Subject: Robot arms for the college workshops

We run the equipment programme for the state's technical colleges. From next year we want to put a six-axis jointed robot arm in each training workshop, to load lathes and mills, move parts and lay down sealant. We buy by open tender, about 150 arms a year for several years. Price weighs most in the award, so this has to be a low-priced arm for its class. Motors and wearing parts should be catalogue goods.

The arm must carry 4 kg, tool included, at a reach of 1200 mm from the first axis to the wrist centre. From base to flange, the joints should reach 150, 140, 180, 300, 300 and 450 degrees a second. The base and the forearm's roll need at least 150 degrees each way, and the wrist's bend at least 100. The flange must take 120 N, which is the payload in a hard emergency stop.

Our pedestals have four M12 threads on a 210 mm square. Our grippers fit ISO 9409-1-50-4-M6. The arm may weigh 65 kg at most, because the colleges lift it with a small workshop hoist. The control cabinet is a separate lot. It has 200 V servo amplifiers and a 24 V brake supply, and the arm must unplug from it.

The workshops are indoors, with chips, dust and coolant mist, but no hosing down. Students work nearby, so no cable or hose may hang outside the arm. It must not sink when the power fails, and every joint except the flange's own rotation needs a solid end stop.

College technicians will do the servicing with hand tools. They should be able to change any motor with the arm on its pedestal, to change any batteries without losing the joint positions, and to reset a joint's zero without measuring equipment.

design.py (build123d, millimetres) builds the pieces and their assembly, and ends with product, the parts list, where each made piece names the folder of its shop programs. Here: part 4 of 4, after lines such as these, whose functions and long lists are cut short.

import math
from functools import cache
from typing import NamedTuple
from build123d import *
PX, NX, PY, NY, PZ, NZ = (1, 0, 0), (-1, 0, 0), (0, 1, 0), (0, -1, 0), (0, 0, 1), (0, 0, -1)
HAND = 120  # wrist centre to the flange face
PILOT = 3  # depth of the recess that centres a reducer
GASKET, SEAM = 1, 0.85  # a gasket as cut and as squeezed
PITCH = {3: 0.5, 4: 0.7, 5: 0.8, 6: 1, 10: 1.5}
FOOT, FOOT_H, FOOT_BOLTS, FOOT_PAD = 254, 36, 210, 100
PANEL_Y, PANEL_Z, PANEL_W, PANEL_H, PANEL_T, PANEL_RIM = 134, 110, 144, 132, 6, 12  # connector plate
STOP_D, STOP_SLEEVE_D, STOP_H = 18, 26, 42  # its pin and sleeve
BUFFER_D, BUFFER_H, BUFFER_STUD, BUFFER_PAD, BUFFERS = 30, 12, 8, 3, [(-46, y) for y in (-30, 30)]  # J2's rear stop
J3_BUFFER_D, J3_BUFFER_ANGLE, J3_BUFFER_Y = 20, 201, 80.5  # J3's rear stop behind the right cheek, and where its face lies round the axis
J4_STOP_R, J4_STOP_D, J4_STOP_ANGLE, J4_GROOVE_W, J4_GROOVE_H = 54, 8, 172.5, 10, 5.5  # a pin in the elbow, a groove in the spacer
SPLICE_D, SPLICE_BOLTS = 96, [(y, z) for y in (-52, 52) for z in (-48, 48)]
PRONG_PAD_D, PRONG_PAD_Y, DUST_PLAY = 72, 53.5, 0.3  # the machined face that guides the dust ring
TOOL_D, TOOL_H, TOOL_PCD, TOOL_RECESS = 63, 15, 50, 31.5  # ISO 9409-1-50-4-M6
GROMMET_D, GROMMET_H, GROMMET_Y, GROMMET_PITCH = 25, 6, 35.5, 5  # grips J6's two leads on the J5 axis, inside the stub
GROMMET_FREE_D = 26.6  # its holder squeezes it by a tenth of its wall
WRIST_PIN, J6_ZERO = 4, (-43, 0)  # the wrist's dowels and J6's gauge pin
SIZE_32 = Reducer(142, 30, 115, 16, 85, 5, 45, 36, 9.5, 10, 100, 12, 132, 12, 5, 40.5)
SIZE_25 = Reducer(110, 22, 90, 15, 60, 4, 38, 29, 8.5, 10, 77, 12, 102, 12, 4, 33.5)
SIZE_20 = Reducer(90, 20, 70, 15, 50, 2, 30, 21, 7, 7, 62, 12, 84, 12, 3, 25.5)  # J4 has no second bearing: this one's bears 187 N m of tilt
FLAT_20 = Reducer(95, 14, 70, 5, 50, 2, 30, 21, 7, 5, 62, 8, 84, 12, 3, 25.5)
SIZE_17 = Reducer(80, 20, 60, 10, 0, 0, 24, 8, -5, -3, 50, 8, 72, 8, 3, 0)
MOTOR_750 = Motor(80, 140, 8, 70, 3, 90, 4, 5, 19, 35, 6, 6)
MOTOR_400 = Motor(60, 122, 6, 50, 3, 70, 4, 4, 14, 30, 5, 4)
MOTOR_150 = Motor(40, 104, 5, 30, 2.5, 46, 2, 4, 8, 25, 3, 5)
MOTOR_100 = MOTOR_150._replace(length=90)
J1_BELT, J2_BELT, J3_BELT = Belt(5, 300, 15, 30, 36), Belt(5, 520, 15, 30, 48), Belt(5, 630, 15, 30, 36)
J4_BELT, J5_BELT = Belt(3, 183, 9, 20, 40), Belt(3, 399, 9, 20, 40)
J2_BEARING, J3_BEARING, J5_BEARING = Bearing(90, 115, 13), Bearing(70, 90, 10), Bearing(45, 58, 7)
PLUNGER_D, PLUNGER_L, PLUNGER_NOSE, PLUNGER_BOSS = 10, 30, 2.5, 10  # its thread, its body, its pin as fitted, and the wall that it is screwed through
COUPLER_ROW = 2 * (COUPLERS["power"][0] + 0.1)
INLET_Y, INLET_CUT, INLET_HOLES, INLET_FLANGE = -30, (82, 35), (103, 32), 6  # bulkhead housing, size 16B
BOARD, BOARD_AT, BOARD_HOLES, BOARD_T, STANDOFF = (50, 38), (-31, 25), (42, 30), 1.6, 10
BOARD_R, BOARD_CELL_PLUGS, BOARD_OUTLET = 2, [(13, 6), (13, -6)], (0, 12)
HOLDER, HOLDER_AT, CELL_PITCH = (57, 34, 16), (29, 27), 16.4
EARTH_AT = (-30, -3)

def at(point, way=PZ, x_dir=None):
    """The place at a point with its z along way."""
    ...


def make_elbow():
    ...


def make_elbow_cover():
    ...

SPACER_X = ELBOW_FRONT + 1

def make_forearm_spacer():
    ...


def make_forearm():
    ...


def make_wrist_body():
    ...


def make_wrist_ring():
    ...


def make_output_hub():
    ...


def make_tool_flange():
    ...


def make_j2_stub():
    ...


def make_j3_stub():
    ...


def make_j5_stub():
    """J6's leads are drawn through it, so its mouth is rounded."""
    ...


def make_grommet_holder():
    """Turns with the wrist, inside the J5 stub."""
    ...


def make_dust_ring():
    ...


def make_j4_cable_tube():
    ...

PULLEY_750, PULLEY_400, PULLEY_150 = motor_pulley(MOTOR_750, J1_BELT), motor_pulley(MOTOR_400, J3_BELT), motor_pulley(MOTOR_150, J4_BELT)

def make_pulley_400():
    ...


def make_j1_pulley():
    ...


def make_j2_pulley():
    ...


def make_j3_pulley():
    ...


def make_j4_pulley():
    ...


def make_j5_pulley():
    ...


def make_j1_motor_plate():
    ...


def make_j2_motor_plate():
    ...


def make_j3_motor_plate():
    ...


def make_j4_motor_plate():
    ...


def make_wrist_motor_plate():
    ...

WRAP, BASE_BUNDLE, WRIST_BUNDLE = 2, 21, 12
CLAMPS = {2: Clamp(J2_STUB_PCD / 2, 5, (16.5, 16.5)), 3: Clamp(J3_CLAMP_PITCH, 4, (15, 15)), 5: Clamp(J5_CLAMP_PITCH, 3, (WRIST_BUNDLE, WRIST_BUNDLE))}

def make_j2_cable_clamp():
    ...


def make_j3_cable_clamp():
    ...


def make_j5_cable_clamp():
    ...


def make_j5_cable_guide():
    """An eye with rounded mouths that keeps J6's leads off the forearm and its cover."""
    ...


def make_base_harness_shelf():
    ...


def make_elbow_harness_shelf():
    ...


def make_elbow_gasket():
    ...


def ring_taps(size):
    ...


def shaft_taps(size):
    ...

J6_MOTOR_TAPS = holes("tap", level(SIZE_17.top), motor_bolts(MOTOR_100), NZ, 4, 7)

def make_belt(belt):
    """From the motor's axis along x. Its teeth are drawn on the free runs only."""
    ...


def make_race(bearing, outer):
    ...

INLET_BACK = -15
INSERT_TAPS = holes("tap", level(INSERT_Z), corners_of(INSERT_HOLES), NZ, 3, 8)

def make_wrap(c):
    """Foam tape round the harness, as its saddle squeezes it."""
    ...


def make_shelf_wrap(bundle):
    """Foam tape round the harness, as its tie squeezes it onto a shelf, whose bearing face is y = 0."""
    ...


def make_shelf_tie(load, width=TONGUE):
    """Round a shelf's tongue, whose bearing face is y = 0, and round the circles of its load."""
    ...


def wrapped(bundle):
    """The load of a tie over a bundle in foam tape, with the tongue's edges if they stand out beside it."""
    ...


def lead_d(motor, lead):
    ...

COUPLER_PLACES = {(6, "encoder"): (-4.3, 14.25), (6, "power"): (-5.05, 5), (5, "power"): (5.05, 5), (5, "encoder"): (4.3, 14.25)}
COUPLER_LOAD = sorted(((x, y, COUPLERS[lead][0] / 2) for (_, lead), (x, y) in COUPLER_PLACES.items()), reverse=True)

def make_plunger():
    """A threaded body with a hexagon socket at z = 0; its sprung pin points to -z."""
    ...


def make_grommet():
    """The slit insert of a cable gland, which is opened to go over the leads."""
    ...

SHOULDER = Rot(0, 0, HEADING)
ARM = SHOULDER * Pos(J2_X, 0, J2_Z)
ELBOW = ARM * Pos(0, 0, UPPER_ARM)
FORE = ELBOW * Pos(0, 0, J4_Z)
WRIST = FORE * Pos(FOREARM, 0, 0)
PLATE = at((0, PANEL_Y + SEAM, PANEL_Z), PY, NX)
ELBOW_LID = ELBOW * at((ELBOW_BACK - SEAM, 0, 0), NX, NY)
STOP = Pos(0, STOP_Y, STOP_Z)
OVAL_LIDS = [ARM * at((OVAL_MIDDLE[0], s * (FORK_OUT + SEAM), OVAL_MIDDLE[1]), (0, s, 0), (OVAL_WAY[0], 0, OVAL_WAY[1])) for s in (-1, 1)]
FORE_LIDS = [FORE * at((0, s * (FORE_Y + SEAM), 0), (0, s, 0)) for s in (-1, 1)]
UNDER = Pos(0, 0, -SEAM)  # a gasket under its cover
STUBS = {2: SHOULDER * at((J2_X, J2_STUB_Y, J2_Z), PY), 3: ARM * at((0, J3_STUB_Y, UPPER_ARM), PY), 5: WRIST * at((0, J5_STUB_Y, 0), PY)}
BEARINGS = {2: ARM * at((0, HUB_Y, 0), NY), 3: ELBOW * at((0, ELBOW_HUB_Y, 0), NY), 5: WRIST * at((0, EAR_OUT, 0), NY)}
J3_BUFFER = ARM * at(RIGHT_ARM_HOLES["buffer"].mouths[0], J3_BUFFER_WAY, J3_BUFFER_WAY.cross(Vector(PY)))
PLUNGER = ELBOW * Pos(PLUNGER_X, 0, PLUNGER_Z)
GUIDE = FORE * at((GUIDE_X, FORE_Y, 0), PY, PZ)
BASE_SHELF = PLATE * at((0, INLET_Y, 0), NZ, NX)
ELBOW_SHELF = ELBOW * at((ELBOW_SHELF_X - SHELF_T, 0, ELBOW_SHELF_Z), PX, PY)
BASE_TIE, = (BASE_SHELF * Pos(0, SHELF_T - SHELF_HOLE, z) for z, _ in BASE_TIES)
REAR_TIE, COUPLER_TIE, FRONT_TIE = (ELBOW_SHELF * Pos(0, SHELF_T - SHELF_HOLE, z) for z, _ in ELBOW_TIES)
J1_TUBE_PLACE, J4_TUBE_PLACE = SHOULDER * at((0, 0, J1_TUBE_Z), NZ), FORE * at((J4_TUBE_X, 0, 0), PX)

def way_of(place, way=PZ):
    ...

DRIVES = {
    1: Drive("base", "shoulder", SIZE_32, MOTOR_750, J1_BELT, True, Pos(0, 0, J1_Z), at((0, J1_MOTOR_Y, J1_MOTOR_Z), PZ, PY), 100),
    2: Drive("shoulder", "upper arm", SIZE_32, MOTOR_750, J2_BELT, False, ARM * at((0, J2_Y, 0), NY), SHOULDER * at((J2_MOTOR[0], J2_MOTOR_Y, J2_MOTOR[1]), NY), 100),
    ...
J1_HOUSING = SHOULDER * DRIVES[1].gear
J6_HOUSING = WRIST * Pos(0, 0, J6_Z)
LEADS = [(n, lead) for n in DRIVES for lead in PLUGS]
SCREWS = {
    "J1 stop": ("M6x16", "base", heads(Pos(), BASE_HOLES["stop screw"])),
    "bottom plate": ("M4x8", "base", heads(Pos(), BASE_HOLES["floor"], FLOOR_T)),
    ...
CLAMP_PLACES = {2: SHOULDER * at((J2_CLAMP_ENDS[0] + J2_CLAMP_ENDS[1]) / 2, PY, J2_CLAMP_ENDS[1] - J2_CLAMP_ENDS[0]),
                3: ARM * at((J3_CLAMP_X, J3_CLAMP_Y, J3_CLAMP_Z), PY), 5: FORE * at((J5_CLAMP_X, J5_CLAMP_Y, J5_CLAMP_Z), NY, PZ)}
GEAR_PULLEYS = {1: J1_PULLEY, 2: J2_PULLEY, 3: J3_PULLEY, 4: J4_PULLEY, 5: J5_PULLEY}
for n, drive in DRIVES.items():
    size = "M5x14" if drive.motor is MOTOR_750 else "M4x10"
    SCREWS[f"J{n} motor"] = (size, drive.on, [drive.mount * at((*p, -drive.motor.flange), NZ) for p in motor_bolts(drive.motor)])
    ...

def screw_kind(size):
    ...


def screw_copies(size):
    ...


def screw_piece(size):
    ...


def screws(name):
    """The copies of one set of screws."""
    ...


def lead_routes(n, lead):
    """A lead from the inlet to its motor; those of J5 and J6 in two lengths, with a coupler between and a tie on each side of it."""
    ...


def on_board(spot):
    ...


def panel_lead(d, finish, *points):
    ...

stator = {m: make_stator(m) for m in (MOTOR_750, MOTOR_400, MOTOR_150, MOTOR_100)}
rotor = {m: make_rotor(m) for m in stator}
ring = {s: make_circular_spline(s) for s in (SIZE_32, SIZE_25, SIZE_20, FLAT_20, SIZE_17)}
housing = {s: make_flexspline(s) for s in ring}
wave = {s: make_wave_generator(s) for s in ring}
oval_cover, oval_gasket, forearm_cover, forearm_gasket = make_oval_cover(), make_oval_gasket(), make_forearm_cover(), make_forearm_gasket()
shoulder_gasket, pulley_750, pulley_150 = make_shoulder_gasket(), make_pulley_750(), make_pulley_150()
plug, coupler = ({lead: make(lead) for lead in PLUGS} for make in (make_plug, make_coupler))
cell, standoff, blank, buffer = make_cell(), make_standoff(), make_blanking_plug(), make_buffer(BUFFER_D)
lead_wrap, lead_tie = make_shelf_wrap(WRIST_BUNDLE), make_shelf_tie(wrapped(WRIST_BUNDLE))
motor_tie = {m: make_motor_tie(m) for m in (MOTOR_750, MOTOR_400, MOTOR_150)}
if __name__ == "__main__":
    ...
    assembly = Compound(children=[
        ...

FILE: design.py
        ELBOW * make_elbow(),  # Elbow-1
        ELBOW_LID * make_elbow_cover(),  # Elbow cover-1
        ELBOW_LID * UNDER * make_elbow_gasket(),  # Elbow gasket-1
        FORE * make_forearm_spacer(),  # Forearm spacer-1
        J4_TUBE_PLACE * make_j4_cable_tube(),  # J4 cable tube-1
        FORE * make_forearm(),  # Forearm-1
        *[lid * forearm_cover for lid in FORE_LIDS],  # Forearm cover
        *[lid * UNDER * forearm_gasket for lid in FORE_LIDS],  # Forearm gasket
        WRIST * make_wrist_body(),  # Wrist body-1
        WRIST * at((0, PRONG_PAD_Y - DUST_PLAY, 0), NY) * make_dust_ring(),  # Dust ring-1
        WRIST * at((0, 0, 0), PY) * make_grommet_holder(),  # Grommet holder-1
        WRIST * at((0, GROMMET_Y, 0), PY) * make_grommet(),  # J5 grommet-1
        GUIDE * make_j5_cable_guide(),  # J5 cable guide-1
        WRIST * make_wrist_ring(),  # Wrist ring-1
        WRIST * make_output_hub(),  # Output hub-1
        WRIST * make_tool_flange(),  # Tool flange-1
        STUBS[2] * make_j2_stub(),  # J2 stub-1
        STUBS[3] * make_j3_stub(),  # J3 stub-1
        STUBS[5] * make_j5_stub(),  # J5 stub-1
        CLAMP_PLACES[2] * make_j2_cable_clamp(),  # J2 cable clamp-1
        CLAMP_PLACES[3] * make_j3_cable_clamp(),  # J3 cable clamp-1
        CLAMP_PLACES[5] * make_j5_cable_clamp(),  # J5 cable clamp-1
        CLAMP_PLACES[2] * make_wrap(CLAMPS[2]),  # J2 harness wrap-1
        CLAMP_PLACES[3] * make_wrap(CLAMPS[3]),  # J3 harness wrap-1
        CLAMP_PLACES[5] * make_wrap(CLAMPS[5]),  # J5 harness wrap-1
        BASE_SHELF * make_base_harness_shelf(),  # Base harness shelf-1
        ELBOW_SHELF * make_elbow_harness_shelf(),  # Elbow harness shelf-1
        BASE_TIE * make_shelf_wrap(BASE_BUNDLE),  # Base harness wrap-1
        *[place * lead_wrap for place in (REAR_TIE, FRONT_TIE)],  # Elbow harness wrap
        BASE_TIE * make_shelf_tie(wrapped(BASE_BUNDLE)),  # Base cable tie-1
        *[place * lead_tie for place in (REAR_TIE, FRONT_TIE)],  # Elbow cable tie
        COUPLER_TIE * make_shelf_tie(COUPLER_LOAD, COUPLER_ROW),  # Coupler tie-1
        *[COUPLER_TIE * Pos(*COUPLER_PLACES[n, "power"]) * coupler["power"] for n in (5, 6)],  # Power coupler
        *[COUPLER_TIE * Pos(*COUPLER_PLACES[n, "encoder"]) * coupler["encoder"] for n in (5, 6)],  # Encoder coupler
        *[FORE * at((SPACER_X, *p), PX) * blank for p in SPLICE_BOLTS],  # Blanking plug
        BEARINGS[2] * make_race(J2_BEARING, True),  # J2 outer race-1
        BEARINGS[2] * make_race(J2_BEARING, False),  # J2 inner race-1
        BEARINGS[3] * make_race(J3_BEARING, True),  # J3 outer race-1
        BEARINGS[3] * make_race(J3_BEARING, False),  # J3 inner race-1
        BEARINGS[5] * make_race(J5_BEARING, True),  # J5 outer race-1
        BEARINGS[5] * make_race(J5_BEARING, False),  # J5 inner race-1
        *[DRIVES[n].gear * ring[SIZE_32] for n in (1, 2)],  # Circular spline 32
        *[place * housing[SIZE_32] for place in (J1_HOUSING, DRIVES[2].gear)],  # Flexspline 32
        *[DRIVES[n].gear * wave[SIZE_32] for n in (1, 2)],  # Wave generator 32
        DRIVES[3].gear * ring[SIZE_25],  # Circular spline 25-1
        DRIVES[3].gear * housing[SIZE_25],  # Flexspline 25-1
        DRIVES[3].gear * wave[SIZE_25],  # Wave generator 25-1
        DRIVES[4].gear * ring[SIZE_20],  # Circular spline 20-1
        DRIVES[4].gear * housing[SIZE_20],  # Flexspline 20-1
        DRIVES[4].gear * wave[SIZE_20],  # Wave generator 20-1
        DRIVES[5].gear * ring[FLAT_20],  # Circular spline 20 flat-1
        DRIVES[5].gear * housing[FLAT_20],  # Flexspline 20 flat-1
        DRIVES[5].gear * wave[FLAT_20],  # Wave generator 20 flat-1
        DRIVES[6].gear * ring[SIZE_17],  # Circular spline 17-1
        J6_HOUSING * housing[SIZE_17],  # Flexspline 17-1
        DRIVES[6].gear * wave[SIZE_17],  # Wave generator 17-1
        *[DRIVES[n].mount * stator[MOTOR_750] for n in (1, 2)],  # Stator 750
        *[DRIVES[n].mount * rotor[MOTOR_750] for n in (1, 2)],  # Rotor 750
        DRIVES[3].mount * stator[MOTOR_400],  # Stator 400-1
        DRIVES[3].mount * rotor[MOTOR_400],  # Rotor 400-1
        *[DRIVES[n].mount * stator[MOTOR_150] for n in (4, 5)],  # Stator 150
        *[DRIVES[n].mount * rotor[MOTOR_150] for n in (4, 5)],  # Rotor 150
        DRIVES[6].mount * stator[MOTOR_100],  # Stator 100-1
        DRIVES[6].mount * rotor[MOTOR_100],  # Rotor 100-1
        *[drive.plug("power") * plug["power"] for drive in DRIVES.values()],  # Power plug
        *[drive.plug("encoder") * plug["encoder"] for drive in DRIVES.values()],  # Encoder plug
        *[DRIVES[n].tie * motor_tie[MOTOR_750] for n in (1, 2)],  # Motor tie 80
        DRIVES[3].tie * motor_tie[MOTOR_400],  # Motor tie 60-1
        *[DRIVES[n].tie * motor_tie[MOTOR_150] for n in (4, 5)],  # Motor tie 40
        DRIVES[1].mount * make_j1_motor_plate(),  # J1 motor plate-1
        DRIVES[2].mount * make_j2_motor_plate(),  # J2 motor plate-1
        DRIVES[3].mount * make_j3_motor_plate(),  # J3 motor plate-1
        DRIVES[4].mount * make_j4_motor_plate(),  # J4 motor plate-1
        PLUNGER * make_plunger(),  # J4 plunger-1
        DRIVES[5].mount * make_wrist_motor_plate(),  # Wrist motor plate-1
        *[DRIVES[n].mount * pulley_750 for n in (1, 2)],  # Pulley 750
        DRIVES[3].mount * make_pulley_400(),  # Pulley 400-1
        *[DRIVES[n].mount * pulley_150 for n in (4, 5)],  # Pulley 150
        DRIVES[1].pulley * make_j1_pulley(),  # J1 pulley-1
        DRIVES[2].pulley * make_j2_pulley(),  # J2 pulley-1
        DRIVES[3].pulley * make_j3_pulley(),  # J3 pulley-1
        DRIVES[4].pulley * make_j4_pulley(),  # J4 pulley-1
        DRIVES[5].pulley * make_j5_pulley(),  # J5 pulley-1
        DRIVES[1].belt_place * make_belt(J1_BELT),  # J1 belt-1
        DRIVES[2].belt_place * make_belt(J2_BELT),  # J2 belt-1
        DRIVES[3].belt_place * make_belt(J3_BELT),  # J3 belt-1
        DRIVES[4].belt_place * make_belt(J4_BELT),  # J4 belt-1
        DRIVES[5].belt_place * make_belt(J5_BELT),  # J5 belt-1
        *screw_copies("M3x6"),  # Screw M3x6
        *screw_copies("M3x8"),  # Screw M3x8
        *screw_copies("M3x10"),  # Screw M3x10
        *screw_copies("M3x12"),  # Screw M3x12
        *screw_copies("M3x16"),  # Screw M3x16
        *screw_copies("M3x18"),  # Screw M3x18
        *screw_copies("M3x25"),  # Screw M3x25
        *screw_copies("M3x30"),  # Screw M3x30
        *screw_copies("M4x8"),  # Screw M4x8
        *screw_copies("M4x10"),  # Screw M4x10
        *screw_copies("M4x12"),  # Screw M4x12
        *screw_copies("M4x14"),  # Screw M4x14
        *screw_copies("M4x16"),  # Screw M4x16
        *screw_copies("M4x25"),  # Screw M4x25
        *screw_copies("M4x30"),  # Screw M4x30
        *screw_copies("M5x12"),  # Screw M5x12
        *screw_copies("M5x14"),  # Screw M5x14
        *screw_copies("M5x16"),  # Screw M5x16
        *screw_copies("M5x18"),  # Screw M5x18
        *screw_copies("M5x20"),  # Screw M5x20
        *screw_copies("M5x40"),  # Screw M5x40
        *screw_copies("M6x16"),  # Screw M6x16
        *screw_copies("M6x20"),  # Screw M6x20
        *screw_copies("M6x45"),  # Screw M6x45
        *screw_copies("set M3x5"),  # Set screw M3x5
        *screw_copies("set M4x8"),  # Set screw M4x8
    ])

    # ---- The copies of each drive
    UNIT = {1: "32-1", 2: "32-2", 3: "25-1", 4: "20-1", 5: "20 flat-1", 6: "17-1"}
    SERVO = {1: "750-1", 2: "750-2", 3: "400-1", 4: "150-1", 5: "150-2", 6: "100-1"}
    RING, HOUSING, WAVE = ({n: f"{part} {u}" for n, u in UNIT.items()} for part in ("Circular spline", "Flexspline", "Wave generator"))
    STATOR, ROTOR, SMALL_PULLEY = ({n: f"{part} {u}" for n, u in SERVO.items()} for part in ("Stator", "Rotor", "Pulley"))
    BIG_PULLEY = {n: f"J{n} pulley-1" for n in GEAR_PULLEYS}
    MOTOR_PLATE = {n: f"J{n} motor plate-1" if n < 5 else "Wrist motor plate-1" for n in GEAR_PULLEYS}
    MOTOR_PLUGS = {n: [f"Power plug-{n}", f"Encoder plug-{n}"] for n in DRIVES}
    MOTOR_TIE = {n: f"Motor tie {size}" for n, size in zip(GEAR_PULLEYS, ("80-1", "80-2", "60-1", "40-1", "40-2"))}
    COUPLER_COPIES, ELBOW_TIE_COPIES = [f"{lead} coupler-{k}" for lead in ("Power", "Encoder") for k in (1, 2)], ["Elbow cable tie-1", "Coupler tie-1", "Elbow cable tie-2"]
    ELBOW_WRAPS = ["Elbow harness wrap-1", "Elbow harness wrap-2"]
    STANDOFFS, BLANKS = ([f"{piece}-{k}" for k in range(1, 5)] for piece in ("Standoff", "Blanking plug"))

    bodies = {
        "base": [],
        "shoulder": ["Shoulder-1", "Right shoulder cover-1", "Left shoulder cover-1", "Shoulder gasket-1", "Shoulder gasket-2", "J1 cable tube-1", "J2 stub-1", "J2 inner race-1", "J2 buffer-1", "J2 buffer-2"],
        "upper arm": ["Right arm half-1", "Left arm half-1", "Dowel-1", "Dowel-2", "Oval cover-1", "Oval cover-2", "Oval gasket-1", "Oval gasket-2", "J2 outer race-1", "J3 stub-1", "J3 inner race-1", "J3 buffer-1"],
        "elbow": ["Elbow-1", "Elbow cover-1", "Elbow gasket-1", "J3 outer race-1", "Elbow harness shelf-1", "J4 stop pin-1", "J4 plunger-1", *ELBOW_WRAPS, *ELBOW_TIE_COPIES, *COUPLER_COPIES],
        "forearm": ["Forearm spacer-1", "Forearm-1", "J4 cable tube-1", "Forearm cover-1", "Forearm cover-2", "Forearm gasket-1", "Forearm gasket-2", "J5 stub-1", "J5 inner race-1", "J5 cable guide-1", "Dust ring-1", "Dowel-3", *BLANKS],
        "wrist": ["Wrist body-1", "Wrist ring-1", "Wrist dowel-1", "J5 outer race-1", "Grommet holder-1", "J5 grommet-1"],
        "flange": ["Output hub-1", "Tool flange-1", "Wrist dowel-2"],
    }
    joints, couples = [], []
    # 1.5 to 3 degrees past them J1 meets its stop, J2 its rear buffers, J3's boss its rear buffer or its notch, J4's pin the end of its groove, and J5's ring the fork;
    # in front J2 meets the sill of its slot after 4.7. Sill and notch are bare castings, a last catch behind the controller's limits.
    AXES = {1: (Pos(), PZ, (-215, 125)), 2: (ARM, PY, (-80, 135)), 3: (ELBOW, PY, (-173, 62)), 4: (FORE, PX, (-170, 170)), 5: (WRIST, PY, (-210, 30)), 6: (WRIST, NZ, (-360, 360))}
    for n, drive in DRIVES.items():
        frame, way, span = AXES[n]
        hinge = lambda name, moves, place, axis: {"name": name, "type": "hinge", "on": drive.on, "moves": moves, "at": tuple(place.position), "axis": tuple(axis)}
        axis, name = way_of(frame, way), f"J{n}"
        fixed, turning = (RING[n], HOUSING[n]) if drive.ring_fixed else (HOUSING[n], RING[n])
        bodies[drive.on] += [fixed, STATOR[n], *MOTOR_PLUGS[n]]
        bodies[drive.moves].append(turning)
        joints.append({**hinge(name, drive.moves, drive.gear, axis), "range": span})
        joints.append(hinge(f"{name} rotor", f"{name} rotor", drive.mount, axis))
        ratio = -drive.teeth if drive.ring_fixed else drive.teeth + 1
        couples.append({"follows": f"{name} wave" if drive.belt else f"{name} rotor", "drive": name, "ratio": ratio, "between": [WAVE[n], turning], "unit": True})
        if drive.belt:
            bodies[drive.on] += [MOTOR_PLATE[n], MOTOR_TIE[n], f"{name} belt-1"]
            bodies[f"{name} wave"], bodies[f"{name} rotor"] = [WAVE[n], BIG_PULLEY[n]], [ROTOR[n], SMALL_PULLEY[n]]
            joints.append(hinge(f"{name} wave", f"{name} wave", drive.gear, axis))
            couples.append({"follows": f"{name} rotor", "drive": f"{name} wave", "between": [SMALL_PULLEY[n], BIG_PULLEY[n]], "belt": f"{name} belt-1"})
        else:
            bodies[f"{name} rotor"] = [ROTOR[n], WAVE[n]]
    for n in CLAMPS:
        bodies[DRIVES[n].on] += [f"J{n} cable clamp-1", f"J{n} harness wrap-1"]
    for name, (_, body, _) in SCREWS.items():
        bodies[body] += screws(name)

    # ---- Order of assembly
    def put(copies, frame=None, way=PZ, travel=60):
        copies = [copies] if isinstance(copies, str) else copies
        return {"put": copies, "from": tuple(way_of(frame, way)), "travel": travel} if frame else {"put": copies}

    def drive_in(name, travel=None):
        size, _, places = SCREWS[name]
        return put(screws(name), places[0], PZ, travel or int(size.split("x")[1]) + 30)

    # The wrist body enters the fork from the front, still without J6 and its leads, and is pushed sideways onto its pilot.
    wrist_in = {"put": ["@wrist"], "turn": {"at": tuple(WRIST.position), "axis": tuple(way_of(WRIST, PY)), "angle": -100},
                "path": [tuple(way_of(WRIST, move)) for move in ((0, PILOT + FLAT_20.front + 0.5, 0), (130, 0, 0))]}

    def unit(n):
        return [RING[n], HOUSING[n], WAVE[n]]

    def tied(*copies):
        return {"put": copies, "in_place": "tied"}

    def wound(*copies):
        return {"put": copies, "in_place": "wound"}

    def motor_group(n):
        """The endless belt is laid between the small pulley's rims."""
        place = DRIVES[n].mount
        return {"group": f"J{n} motor", "steps": [put([STATOR[n], ROTOR[n]]), put(MOTOR_PLUGS[n], place, PX, 20), put(MOTOR_PLATE[n], place), drive_in(f"J{n} motor", 160),
                                                  put(SMALL_PULLEY[n], place), drive_in(f"J{n} grub"), wound(f"J{n} belt-1")]}

    def belt_stage(n, depth, motor_way, *tensioner):
        """Pulley on the reducer; then the motor goes onto its lugs and slides its belt onto that pulley. It is moved along its slots while its screws are tightened:
        J2, J3 and J5 by a spring balance under their covers, J1 by a push gauge through the base's rear window, J4 by its plunger."""
        drive = DRIVES[n]
        return [put(BIG_PULLEY[n], drive.pulley, PZ, depth), drive_in(f"J{n} pulley", depth), motor_group(n), put(f"@J{n} motor", drive.mount, motor_way, max(depth, 190)),
                *tensioner, drive_in(f"J{n} plate", depth)]

    def close(gasket_copy, cover_copy, name, frame, way=PZ):
        return [put(gasket_copy, frame, way), put(cover_copy, frame, way), drive_in(name)]

    def races(n):
        return [f"J{n} outer race-1", f"J{n} inner race-1"]

    order = [
        put("Base-1"), put("Dust seal-1", Pos()), {"group": "J1 stop", "steps": [put("J1 stop-1"), put("J1 stop sleeve-1", STOP, NZ, 90)]}, put("@J1 stop", STOP), drive_in("J1 stop"),
        {"group": "shoulder", "steps": [put("Shoulder-1"), put(["J2 buffer-1", "J2 buffer-2"], SHOULDER), put("J1 cable tube-1", SHOULDER, NZ), drive_in("J1 tube", 120), put(unit(1), SHOULDER, NZ, 120), drive_in("J1 housing")]},
        put("@shoulder", Pos(), PZ, 130), drive_in("J1 ring", 230), *belt_stage(1, 230, NZ),
        {"group": "upper arm", "steps": [
            put("Right arm half-1"), put("J3 buffer-1", J3_BUFFER), put(["Dowel-1", "Dowel-2"], ARM, PY), put(unit(3), ARM, NY), drive_in("J3 housing"), put("Elbow-1", ARM, PY, 100), drive_in("J3 ring", 160),
            put(races(3), ARM, PY), put("Left arm half-1", ARM, PY, 100), drive_in("arm halves"), put("J3 stub-1", ARM, PY), drive_in("J3 stub"), *belt_stage(3, 60, PZ)]},
        put("@upper arm", Pos(), PZ, 200), put(unit(2), ARM, NY, 90), drive_in("J2 housing"), drive_in("J2 ring", 190), put(races(2), ARM, PY, 90), put("J2 stub-1", ARM, PY, 90), drive_in("J2 stub"),
        *belt_stage(2, 60, PZ),
        {"group": "wrist", "steps": [put("Wrist body-1"), put("Grommet holder-1", WRIST, PY), put(races(5), WRIST, PY), put(unit(5), WRIST, NY), drive_in("J5 housing")]},
        {"group": "J6", "steps": [
            put("Wrist ring-1"), put("Wrist dowel-1", WRIST), put(unit(6), WRIST), drive_in("J6 housing"), put([STATOR[6], ROTOR[6]], WRIST), drive_in("J6 motor", 120),
            put("Output hub-1", WRIST, NZ), drive_in("J6 ring"), put("Wrist dowel-2", WRIST, NZ), put("Tool flange-1", WRIST, NZ), drive_in("tool flange"),
            put(MOTOR_PLUGS[6], DRIVES[6].mount, PX, 20)]},
        {"group": "forearm", "steps": [
            put("Forearm-1"), put("Dowel-3", FORE, NX), wrist_in, drive_in("J5 ring"), put("Dust ring-1", WRIST, PX, 120), put("J5 stub-1", WRIST, PY), drive_in("J5 stub"),
            # Only now do J6's leads go up into the wrist body and out through holder and stub, couplers first, and draw their motor after them. For service it comes out the same way.
            put("@J6", WRIST, NZ, 130), drive_in("wrist ring"), put("J5 grommet-1", WRIST, PY), put("J5 cable guide-1", GUIDE), drive_in("J5 guide"),
            *belt_stage(5, 60, PZ),
            {"group": "spacer", "steps": [put("Forearm spacer-1"), put("J4 cable tube-1", FORE, PX, 170), drive_in("J4 tube", 130)]},
            put("@spacer", FORE, NX), drive_in("splice", 160), put(BLANKS, FORE, NX, 20), put(unit(4), FORE, NX, 80), drive_in("J4 housing")]},
        put("J4 stop pin-1", FORE, PX), put("@forearm", FORE, PX, 100), drive_in("J4 ring", 230),
        # Screwed in flush, the plunger bears on the yoke with 70 N, which leaves 30 to 40 N in each span of the belt; the plate's screws then hold that.
        *belt_stage(4, 230, NZ, put("J4 plunger-1", PLUNGER)),
        put("Elbow harness shelf-1", ELBOW, NX, 130), drive_in("elbow shelf"),
        # The harness comes finished and tested. Its leads are drawn up from the base one at a time, plugs and couplers first; the forearm's four go back through the J4 tube, power before encoder.
        # It is tied and clamped without twist with each axis in the middle of its range: J1 at -45, J2 at 27, J3 at -55, J4 at 0 and J5 at -90.
        *(put(coupler_copy, ELBOW, NX, 100) for coupler_copy in COUPLER_COPIES), wound(*ELBOW_WRAPS), tied(*ELBOW_TIE_COPIES), tied(*(MOTOR_TIE[n] for n in GEAR_PULLEYS)),
        *[step for n, place in CLAMP_PLACES.items() for step in (wound(f"J{n} harness wrap-1"), put(f"J{n} cable clamp-1", place), drive_in(f"J{n} clamp"))],
        {"group": "connector plate", "steps": [
            put("Connector plate-1"), put(STANDOFFS, PLATE, PZ, 20), put(["Inlet-1", "Inlet insert-1"], PLATE), drive_in("inlet"), drive_in("insert"), put("Earth lug-1", PLATE, NZ), drive_in("earth"),
            put("Base harness shelf-1", PLATE, NZ), drive_in("base shelf"), wound("Base harness wrap-1"), tied("Base cable tie-1"),
            put("Battery board-1", PLATE, NZ), drive_in("board")]},
        put("Connector gasket-1", PLATE), put("@connector plate", PLATE, PZ, 90), drive_in("connector plate"),
        {"group": "battery hatch", "steps": [put("Battery hatch-1"), put("Cell holder-1", PLATE, NZ), drive_in("holder"), put(["Cell-1", "Cell-2"], PLATE, NZ, 30)]},
        *close("Hatch gasket-1", "@battery hatch", "hatch", PLATE),
        put("Bottom plate-1", Pos(), NZ, 30), drive_in("bottom plate"),
        *close("Shoulder gasket-1", "Right shoulder cover-1", "right shoulder cover", SHOULDER, NY), drive_in("right shoulder cover foot"),
        *close("Shoulder gasket-2", "Left shoulder cover-1", "left shoulder cover", SHOULDER, PY), drive_in("left shoulder cover foot"),
        *close("Oval gasket-1", "Oval cover-1", "right oval cover", OVAL_LIDS[0]), *close("Oval gasket-2", "Oval cover-2", "left oval cover", OVAL_LIDS[1]),
        *close("Elbow gasket-1", "Elbow cover-1", "elbow cover", ELBOW_LID),
        *close("Forearm gasket-1", "Forearm cover-1", "right forearm cover", FORE_LIDS[0]), *close("Forearm gasket-2", "Forearm cover-2", "left forearm cover", FORE_LIDS[1]),
    ]

    # ---- Pieces
    def made(material, finish, *names):
        return {name: {"folder": name.lower().replace(" ", "_"), "material": material, "finish": finish} for name in names}

    def tapped(*tables):
        return [{"male": False, "d": h.d, "pitch": PITCH[h.d], "from": tuple(p), "to": tuple(p + Vector(h.way) * h.depth)} for h in tables for p in h.mouths]

    INLET_NAME = "heavy-duty connector, bulkhead housing 16B with 72-pole insert, 250 V 10 A"
    pieces = {
        **made("aluminium A356", "black paint", "Base"),
        **made("aluminium A356", "#d9980a paint", "Shoulder", "Right shoulder cover", "Left shoulder cover", "Right arm half", "Left arm half", "Oval cover", "Elbow", "Elbow cover",
               "Forearm spacer", "Forearm", "Forearm cover", "Wrist body"),
        **made("aluminium 6061-T6", "black paint", "Wrist ring"),
        **made("aluminium 6061-T6", "aluminium", "Output hub", "J2 stub", "J3 stub", "J5 stub", "Grommet holder"),
        **made("aluminium 6061-T6", "anodised aluminium", "J1 pulley", "J2 pulley", "J3 pulley", "J4 pulley", "J5 pulley"),
        **made("aluminium 5052-H32", "aluminium", "Bottom plate", "Connector plate", "Battery hatch", "Base harness shelf", "Elbow harness shelf"),
        **made("steel C45", "blackened steel", "Tool flange"),
        **made("acetal (POM)", "black plastic", "Dust ring", "J1 cable tube", "J4 cable tube"),
        **made("PA12", "white plastic", "J5 cable guide"),
        **made("mild steel S235", "zinc steel", "J1 motor plate", "J2 motor plate", "J3 motor plate", "J4 motor plate", "Wrist motor plate", "J1 stop",
               "J2 cable clamp", "J3 cable clamp", "J5 cable clamp"),
        **made("rubber NBR", "black rubber", "Shoulder gasket", "Oval gasket", "Elbow gasket", "Forearm gasket", "Connector gasket", "Hatch gasket"),
        **made("FR4", "green plastic", "Battery board"),
        "Dust seal": {"bought": "V-ring seal V-250L, NBR", "material": "rubber NBR", "finish": "black rubber", "grams": 30},
        "Blanking plug": {"bought": "push-in blanking plug for a hole of 12, NBR", "material": "rubber NBR", "finish": "black rubber", "grams": 1},
        "J1 stop sleeve": {"bought": f"polyurethane bush {STOP_D} x {STOP_SLEEVE_D} x {STOP_H}, 90 Shore A", "material": "TPU", "finish": "black rubber", "grams": 14},
        **{name: {"bought": f"polyurethane bumper {d} x {BUFFER_H}, 90 Shore A, with stud M6", "material": "TPU", "finish": "black rubber", "grams": grams,
                  "threads": [{"male": True, "d": 6, "pitch": 1, "from": (0, 0, 0), "to": (0, 0, -BUFFER_STUD)}]} for name, d, grams in (("J2 buffer", BUFFER_D, 18), ("J3 buffer", J3_BUFFER_D, 9))},
        "J4 plunger": {"bought": f"spring plunger M{PLUNGER_D} x {PLUNGER_L} with hexagon socket and thread lock, stroke 5, 45 to 95 N", "material": "free-cutting steel 11SMnPb30", "finish": "blackened steel", "grams": 13,
                       "threads": [{"male": True, "d": PLUNGER_D, "pitch": PITCH[PLUNGER_D], "from": (0, 0, 0), "to": (0, 0, -PLUNGER_L)}]},
        "J5 grommet": {"bought": f"slit strain relief grommet {GROMMET_FREE_D} x {GROMMET_H} for two cables of 4, NBR", "material": "rubber NBR", "finish": "black rubber", "grams": 3},
        "Power coupler": {"bought": "keyed and latching in-line connector pair, diameter 10, 6 poles, 250 V 3 A", "material": "PBT-GF30 V0", "finish": "black plastic", "grams": 6},
        "Encoder coupler": {"bought": "keyed and latching in-line connector pair, diameter 8.5, 6 poles, screened, 30 V", "material": "PBT-GF30 V0", "finish": "grey plastic", "grams": 4},
        **{name: {"bought": f"cable tie 4.8 x {length}", "material": "PA6", "finish": "white plastic", "grams": length // 120}
           for name, length in (("Base cable tie", 160), ("Elbow cable tie", 160), ("Coupler tie", 160), ("Motor tie 80", 370), ("Motor tie 60", 300), ("Motor tie 40", 200))},
        **{f"{place} harness wrap": {"bought": "self-adhesive EPDM foam tape 12 x 3", "material": "foam", "finish": "black rubber", "grams": 1} for place in ("Base", "J2", "J3", "Elbow", "J5")},
        "Inlet": {"bought": INLET_NAME, "material": "aluminium A380", "finish": "grey paint", "grams": 190, "threads": tapped(INSERT_TAPS)},
        "Inlet insert": {"bought": INLET_NAME, "material": "PC V0", "finish": "grey plastic", "grams": 70},
        "Earth lug": {"bought": "ring terminal M4 with lock washer", "material": "copper", "finish": "tin", "grams": 2},
        "Cell holder": {"bought": "battery holder for two AA cells, with spring clips and separate leads", "material": "PP", "finish": "black plastic", "grams": 12},
        "Cell": {"bought": "lithium thionyl chloride primary cell ER14505 (AA), 3.6 V 2.4 Ah", "material": "steel DC01", "finish": "blue plastic", "grams": 18},
        "Power plug": {"bought": "keyed and latching servo motor power and brake plug, 6 poles, 250 V", "material": "PBT-GF30 V0", "finish": "black plastic", "grams": 5},
        "Encoder plug": {"bought": "keyed and latching servo motor encoder plug, 7 poles, screened", "material": "PBT-GF30 V0", "finish": "grey plastic", "grams": 5},
        "Standoff": {"bought": f"STANDOFF M3x{STANDOFF}"},
        "Dowel": {"bought": "ISO2338 6x16"},
        "Wrist dowel": {"bought": f"ISO2338 {WRIST_PIN}x12"},
        "J4 stop pin": {"bought": f"ISO2338 {J4_STOP_D}x16"},
        **{screw_piece(size): {"bought": {"cap": "ISO4762 ", "set": "ISO4026 "}[screw_kind(size)] + size.split()[-1], "finish": "zinc steel"} for size, _, _ in SCREWS.values()},
    }
    for number, size, title, grams in ((32, SIZE_32, "size 32, 100:1, hollow shaft, momentary torque 520 N m or more", 4300), (25, SIZE_25, "size 25, 100:1, hollow shaft", 1900),
                                       (20, SIZE_20, "size 20, 50:1, hollow shaft", 1300), ("20 flat", FLAT_20, "size 20, 50:1, flat, hollow shaft", 760),
                                       (17, SIZE_17, "size 17, 50:1, flat, motor input", 600)):
        for part, share, tables in (("Circular spline", 0.42, [ring_taps(size)]), ("Flexspline", 0.48, [J6_MOTOR_TAPS] * (size is SIZE_17)), ("Wave generator", 0.1, shaft_taps(size) * (size is not SIZE_17))):
            pieces[f"{part} {number}"] = {"bought": f"strain wave reducer {title}, sealed, with crossed roller bearing", "material": "alloy steel 42CrMo4",
                                          "finish": "blackened steel" if part == "Flexspline" else "steel", "grams": round(grams * share), "threads": tapped(*tables)}
    for watts, torque, brake, grams in ((750, 2.39, 3.2, 2900), (400, 1.27, 1.5, 1600), (150, 0.48, 0.48, 700), (100, 0.32, 0.32, 580)):
        title = f"AC servo motor 200 V {watts} W {torque} N m, top speed 5000 rpm or more, with spring-applied 24 V brake of {brake} N m and 17-bit multi-turn absolute encoder"
        pieces[f"Stator {watts}"] = {"bought": title, "material": "aluminium A380", "finish": "black paint", "grams": round(grams * 0.8)}
        pieces[f"Rotor {watts}"] = {"bought": title, "material": "steel C45", "finish": "steel", "grams": round(grams * 0.2)}
    for watts, pulley, grams in ((750, PULLEY_750, 85), (400, PULLEY_400, 80), (150, PULLEY_150, 12)):
        belt, bore = pulley.belt, pulley.steps.inside[0][0]
        pieces[f"Pulley {watts}"] = {"bought": f"timing pulley HTD {pulley.teeth}-{belt.pitch}M-{belt.width} with two flanges, hard anodised, bore {bore} H7 with keyway and set screw hole",
                                     "material": "aluminium 6061-T6", "finish": "aluminium", "grams": grams, "threads": tapped(pulley.holes[0]._replace(depth=pulley.holes[0].depth - bore / 2))}
    for n, number, bearing, grams in ((2, 61818, J2_BEARING, 280), (3, 61814, J3_BEARING, 140), (5, 61809, J5_BEARING, 40)):
        for race in ("outer", "inner"):
            pieces[f"J{n} {race} race"] = {"bought": f"sealed ball bearing {number}-2RS C3, {bearing.bore} x {bearing.d} x {bearing.width}", "material": "bearing steel 100Cr6", "finish": "steel", "grams": grams / 2}
    for n in range(1, 6):
        belt = DRIVES[n].belt
        pieces[f"J{n} belt"] = {"bought": f"timing belt HTD {belt.length}-{belt.pitch}M-{belt.width}", "material": "rubber CR", "finish": "black rubber", "grams": round(belt.length * belt.width * belt.pitch * 0.0008)}

    tool_point = tuple((WRIST * Pos(0, 0, -HAND)).position)
    product = {
        "name": "Six-axis industrial robot arm, 4 kg, 1200 mm",
        "yearly": 150,
        "pieces": pieces,
        "bodies": bodies,
        "joins": [["Dowel-1", "Right arm half-1", "press"], ["Dowel-2", "Right arm half-1", "press"], ["Dowel-3", "Forearm-1", "press"], ["J4 stop pin-1", "Elbow-1", "press"],
                  ["Wrist dowel-1", "Wrist ring-1", "press"], ["Wrist dowel-2", "Output hub-1", "press"],
                  *[[standoff_copy, "Connector plate-1", "press"] for standoff_copy in STANDOFFS], *[[f"Cell-{k}", "Cell holder-1", "snap"] for k in (1, 2)],
                  *[[plug_copy, STATOR[n], "press"] for n in DRIVES for plug_copy in MOTOR_PLUGS[n]],  # pushed home, and held by the latch that they are sold with
                  *[[blank_copy, "Forearm spacer-1", "press"] for blank_copy in BLANKS], ["J5 grommet-1", "Grommet holder-1", "press"],
                  ["Base cable tie-1", "Base harness shelf-1", "tie"], *[[tie_copy, "Elbow harness shelf-1", "tie"] for tie_copy in ELBOW_TIE_COPIES],
                  *[["Coupler tie-1", coupler_copy, "tie"] for coupler_copy in COUPLER_COPIES], *[[MOTOR_TIE[n], STATOR[n], "tie"] for n in MOTOR_TIE],
                  ["Base cable tie-1", "Base harness wrap-1", "tie"], *[[tie_copy, wrap_copy, "tie"] for tie_copy, wrap_copy in zip(ELBOW_TIE_COPIES[::2], ELBOW_WRAPS)],
                  # Retaining compound: a seat in aluminium would lose a thin ring's press when warm.
                  *[[f"J{n} outer race-1", link, "glue"] for n, link in ((2, "Left arm half-1"), (3, "Elbow-1"), (5, "Wrist body-1"))], ["Grommet holder-1", "Wrist body-1", "glue"]],
        "joints": joints,
        "couples": couples,
        # Rated and peak are the lesser of motor x ratio x 0.7 and the reducer's limits for average and repeated peak torque.
        # J4 and J5 lose up to 0.45 N m in the seals of their hollow shafts, and keep (0.48 x 2 - 0.45) x 50 x 0.8 = 20.
        # With 4 kg at full reach J2 holds 217 N m and J3 81; speeding up at 8, 5 and 6 rad/s2 takes J1 to J3 to about 200, 325 and 130.
        "drives": [{"joint": f"J{n}", "by": [STATOR[n], ROTOR[n]], "rated": rated, "peak": peak, "speed": speed, "brake": True}
                   for n, rated, peak, speed in ((1, 200, 433, 150), (2, 267, 433, 140), (3, 106, 204, 180), (4, 17, 39, 300), (5, 17, 39, 300), (6, 11, 23, 450))],
        "tools": [{"on": "Tool flange-1", "at": tool_point, "payload_kg": 4}],
        # Rails, all from the cabinet through the inlet:
        #   motor phases, 200 V, one fused amplifier an axis, limited to the reducer's peak torque: J1 and J2 4.4 A (9.5 and 7 A peak) on 0.75 mm2,
        #     J3 2.6 A (5 A) on 0.5 mm2, J4 and J5 1.5 A (2.5 A) on 0.3 mm2, J6 0.9 A (2 A) on 0.2 mm2; the leads of J5 and J6 part at the couplers, so that the J4 belt can be changed;
        #   brakes, 24 V, 0.3 to 0.45 A each, one relay output an axis, on a pair in that axis's power lead;
        #   encoders, 5 V, 0.1 A each, with a screened data pair to that axis's amplifier, in its encoder lead;
        #   encoder backup, 3.6 V, 0.2 mA in all, from the cells over the battery board's fuses and diodes to the inlet, where a pair of each encoder lead takes it;
        #   earth, from the inlet to the lug on the connector plate, and in each power lead to its motor and over unpainted seats to that motor's link and its covers.
        # All leads are screened robot cable in PUR, for a twist of +-360 degrees a metre and flexing at 7.5 diameters. Each joint twists them along its own axis, between two soft grips:
        #   J1 +-170 degrees over 680, J2 +-108 over 520, J3 +-118 over 425, J4 +-170 over 500 and J5 +-120 over 420, at most 340 a metre; the leads bend there at 7.5 diameters or more.
        # The stop buttons belong to the cabinet: its two-channel circuit lets the amplifiers ramp the arm down, and after 0.6 s takes away the phases and the 24 V, so that the brakes close.
        "cables": [
            *[{"d": lead_d(DRIVES[n].motor, lead), "finish": "orange rubber" if lead == "power" else "green rubber", "through": route}
              for n, lead in LEADS for route in lead_routes(n, lead)],
            panel_lead(3, "yellow plastic", ((-26, INLET_Y + 2, PANEL_T + INLET_BACK), NZ), ((-21, INLET_Y + 14, -21), (0.4, 1, 0)), ((EARTH_AT[0] + 14, EARTH_AT[1], -2), PZ)),
            panel_lead(2.5, "grey plastic", (on_board(BOARD_OUTLET), NZ), ((-30, -2, -26), NY), ((-28, INLET_Y + 13, PANEL_T + INLET_BACK), PZ)),
            # The cells' leads let the hatch come out 120.
            *[panel_lead(2.5, "red plastic", ((HOLDER_AT[0] + 27, HOLDER_AT[1] + s * CELL_PITCH / 2, PANEL_T + SEAM - HOLDER[2]), NZ), ((44, HOLDER_AT[1] + s * 7, -70), (-0.5, 0, -1)),
                         ((10, HOLDER_AT[1] + s * 7, -92), NX), ((-20, BOARD_AT[1] + s * 7, -60), PZ), (on_board(spot), PZ)) for s, spot in zip((-1, 1), BOARD_CELL_PLUGS)],
        ],
        "order": order,
        "show": [
            {"move": {"J1": -25, "J2": 48, "J3": -12, "J5": -36, "J6": 60}, "seconds": 1.3},
            {"move": {"J2": 10, "J3": -10, "J5": 0}, "seconds": 0.7},
            {"move": {"J1": -125, "J2": 25, "J3": -30, "J4": 80, "J5": -55, "J6": -150}, "seconds": 1.5},
            {"move": {"J1": -110, "J2": 50, "J3": -55, "J4": 0, "J5": -125, "J6": 220}, "seconds": 1.2},
            {"move": {"J1": 0, "J2": 0, "J3": 0, "J4": 0, "J5": 0, "J6": 0}, "seconds": 1.6},
        ],
        "stands": False,
        "mounted": ["Base-1"],
        "spec": {"grams": 49000, "volts": 200, "mates": [["Tool flange-1", f"PCD {TOOL_PCD}"], ["Base-1", f"holes {FOOT_BOLTS}"]],
                 "loads": [{"on": "Tool flange-1", "newtons": 120, "way": way, "at": tool_point} for way in (NZ, tuple(way_of(ARM, PY)))]},  # the payload at 3 g, in an emergency stop
    }
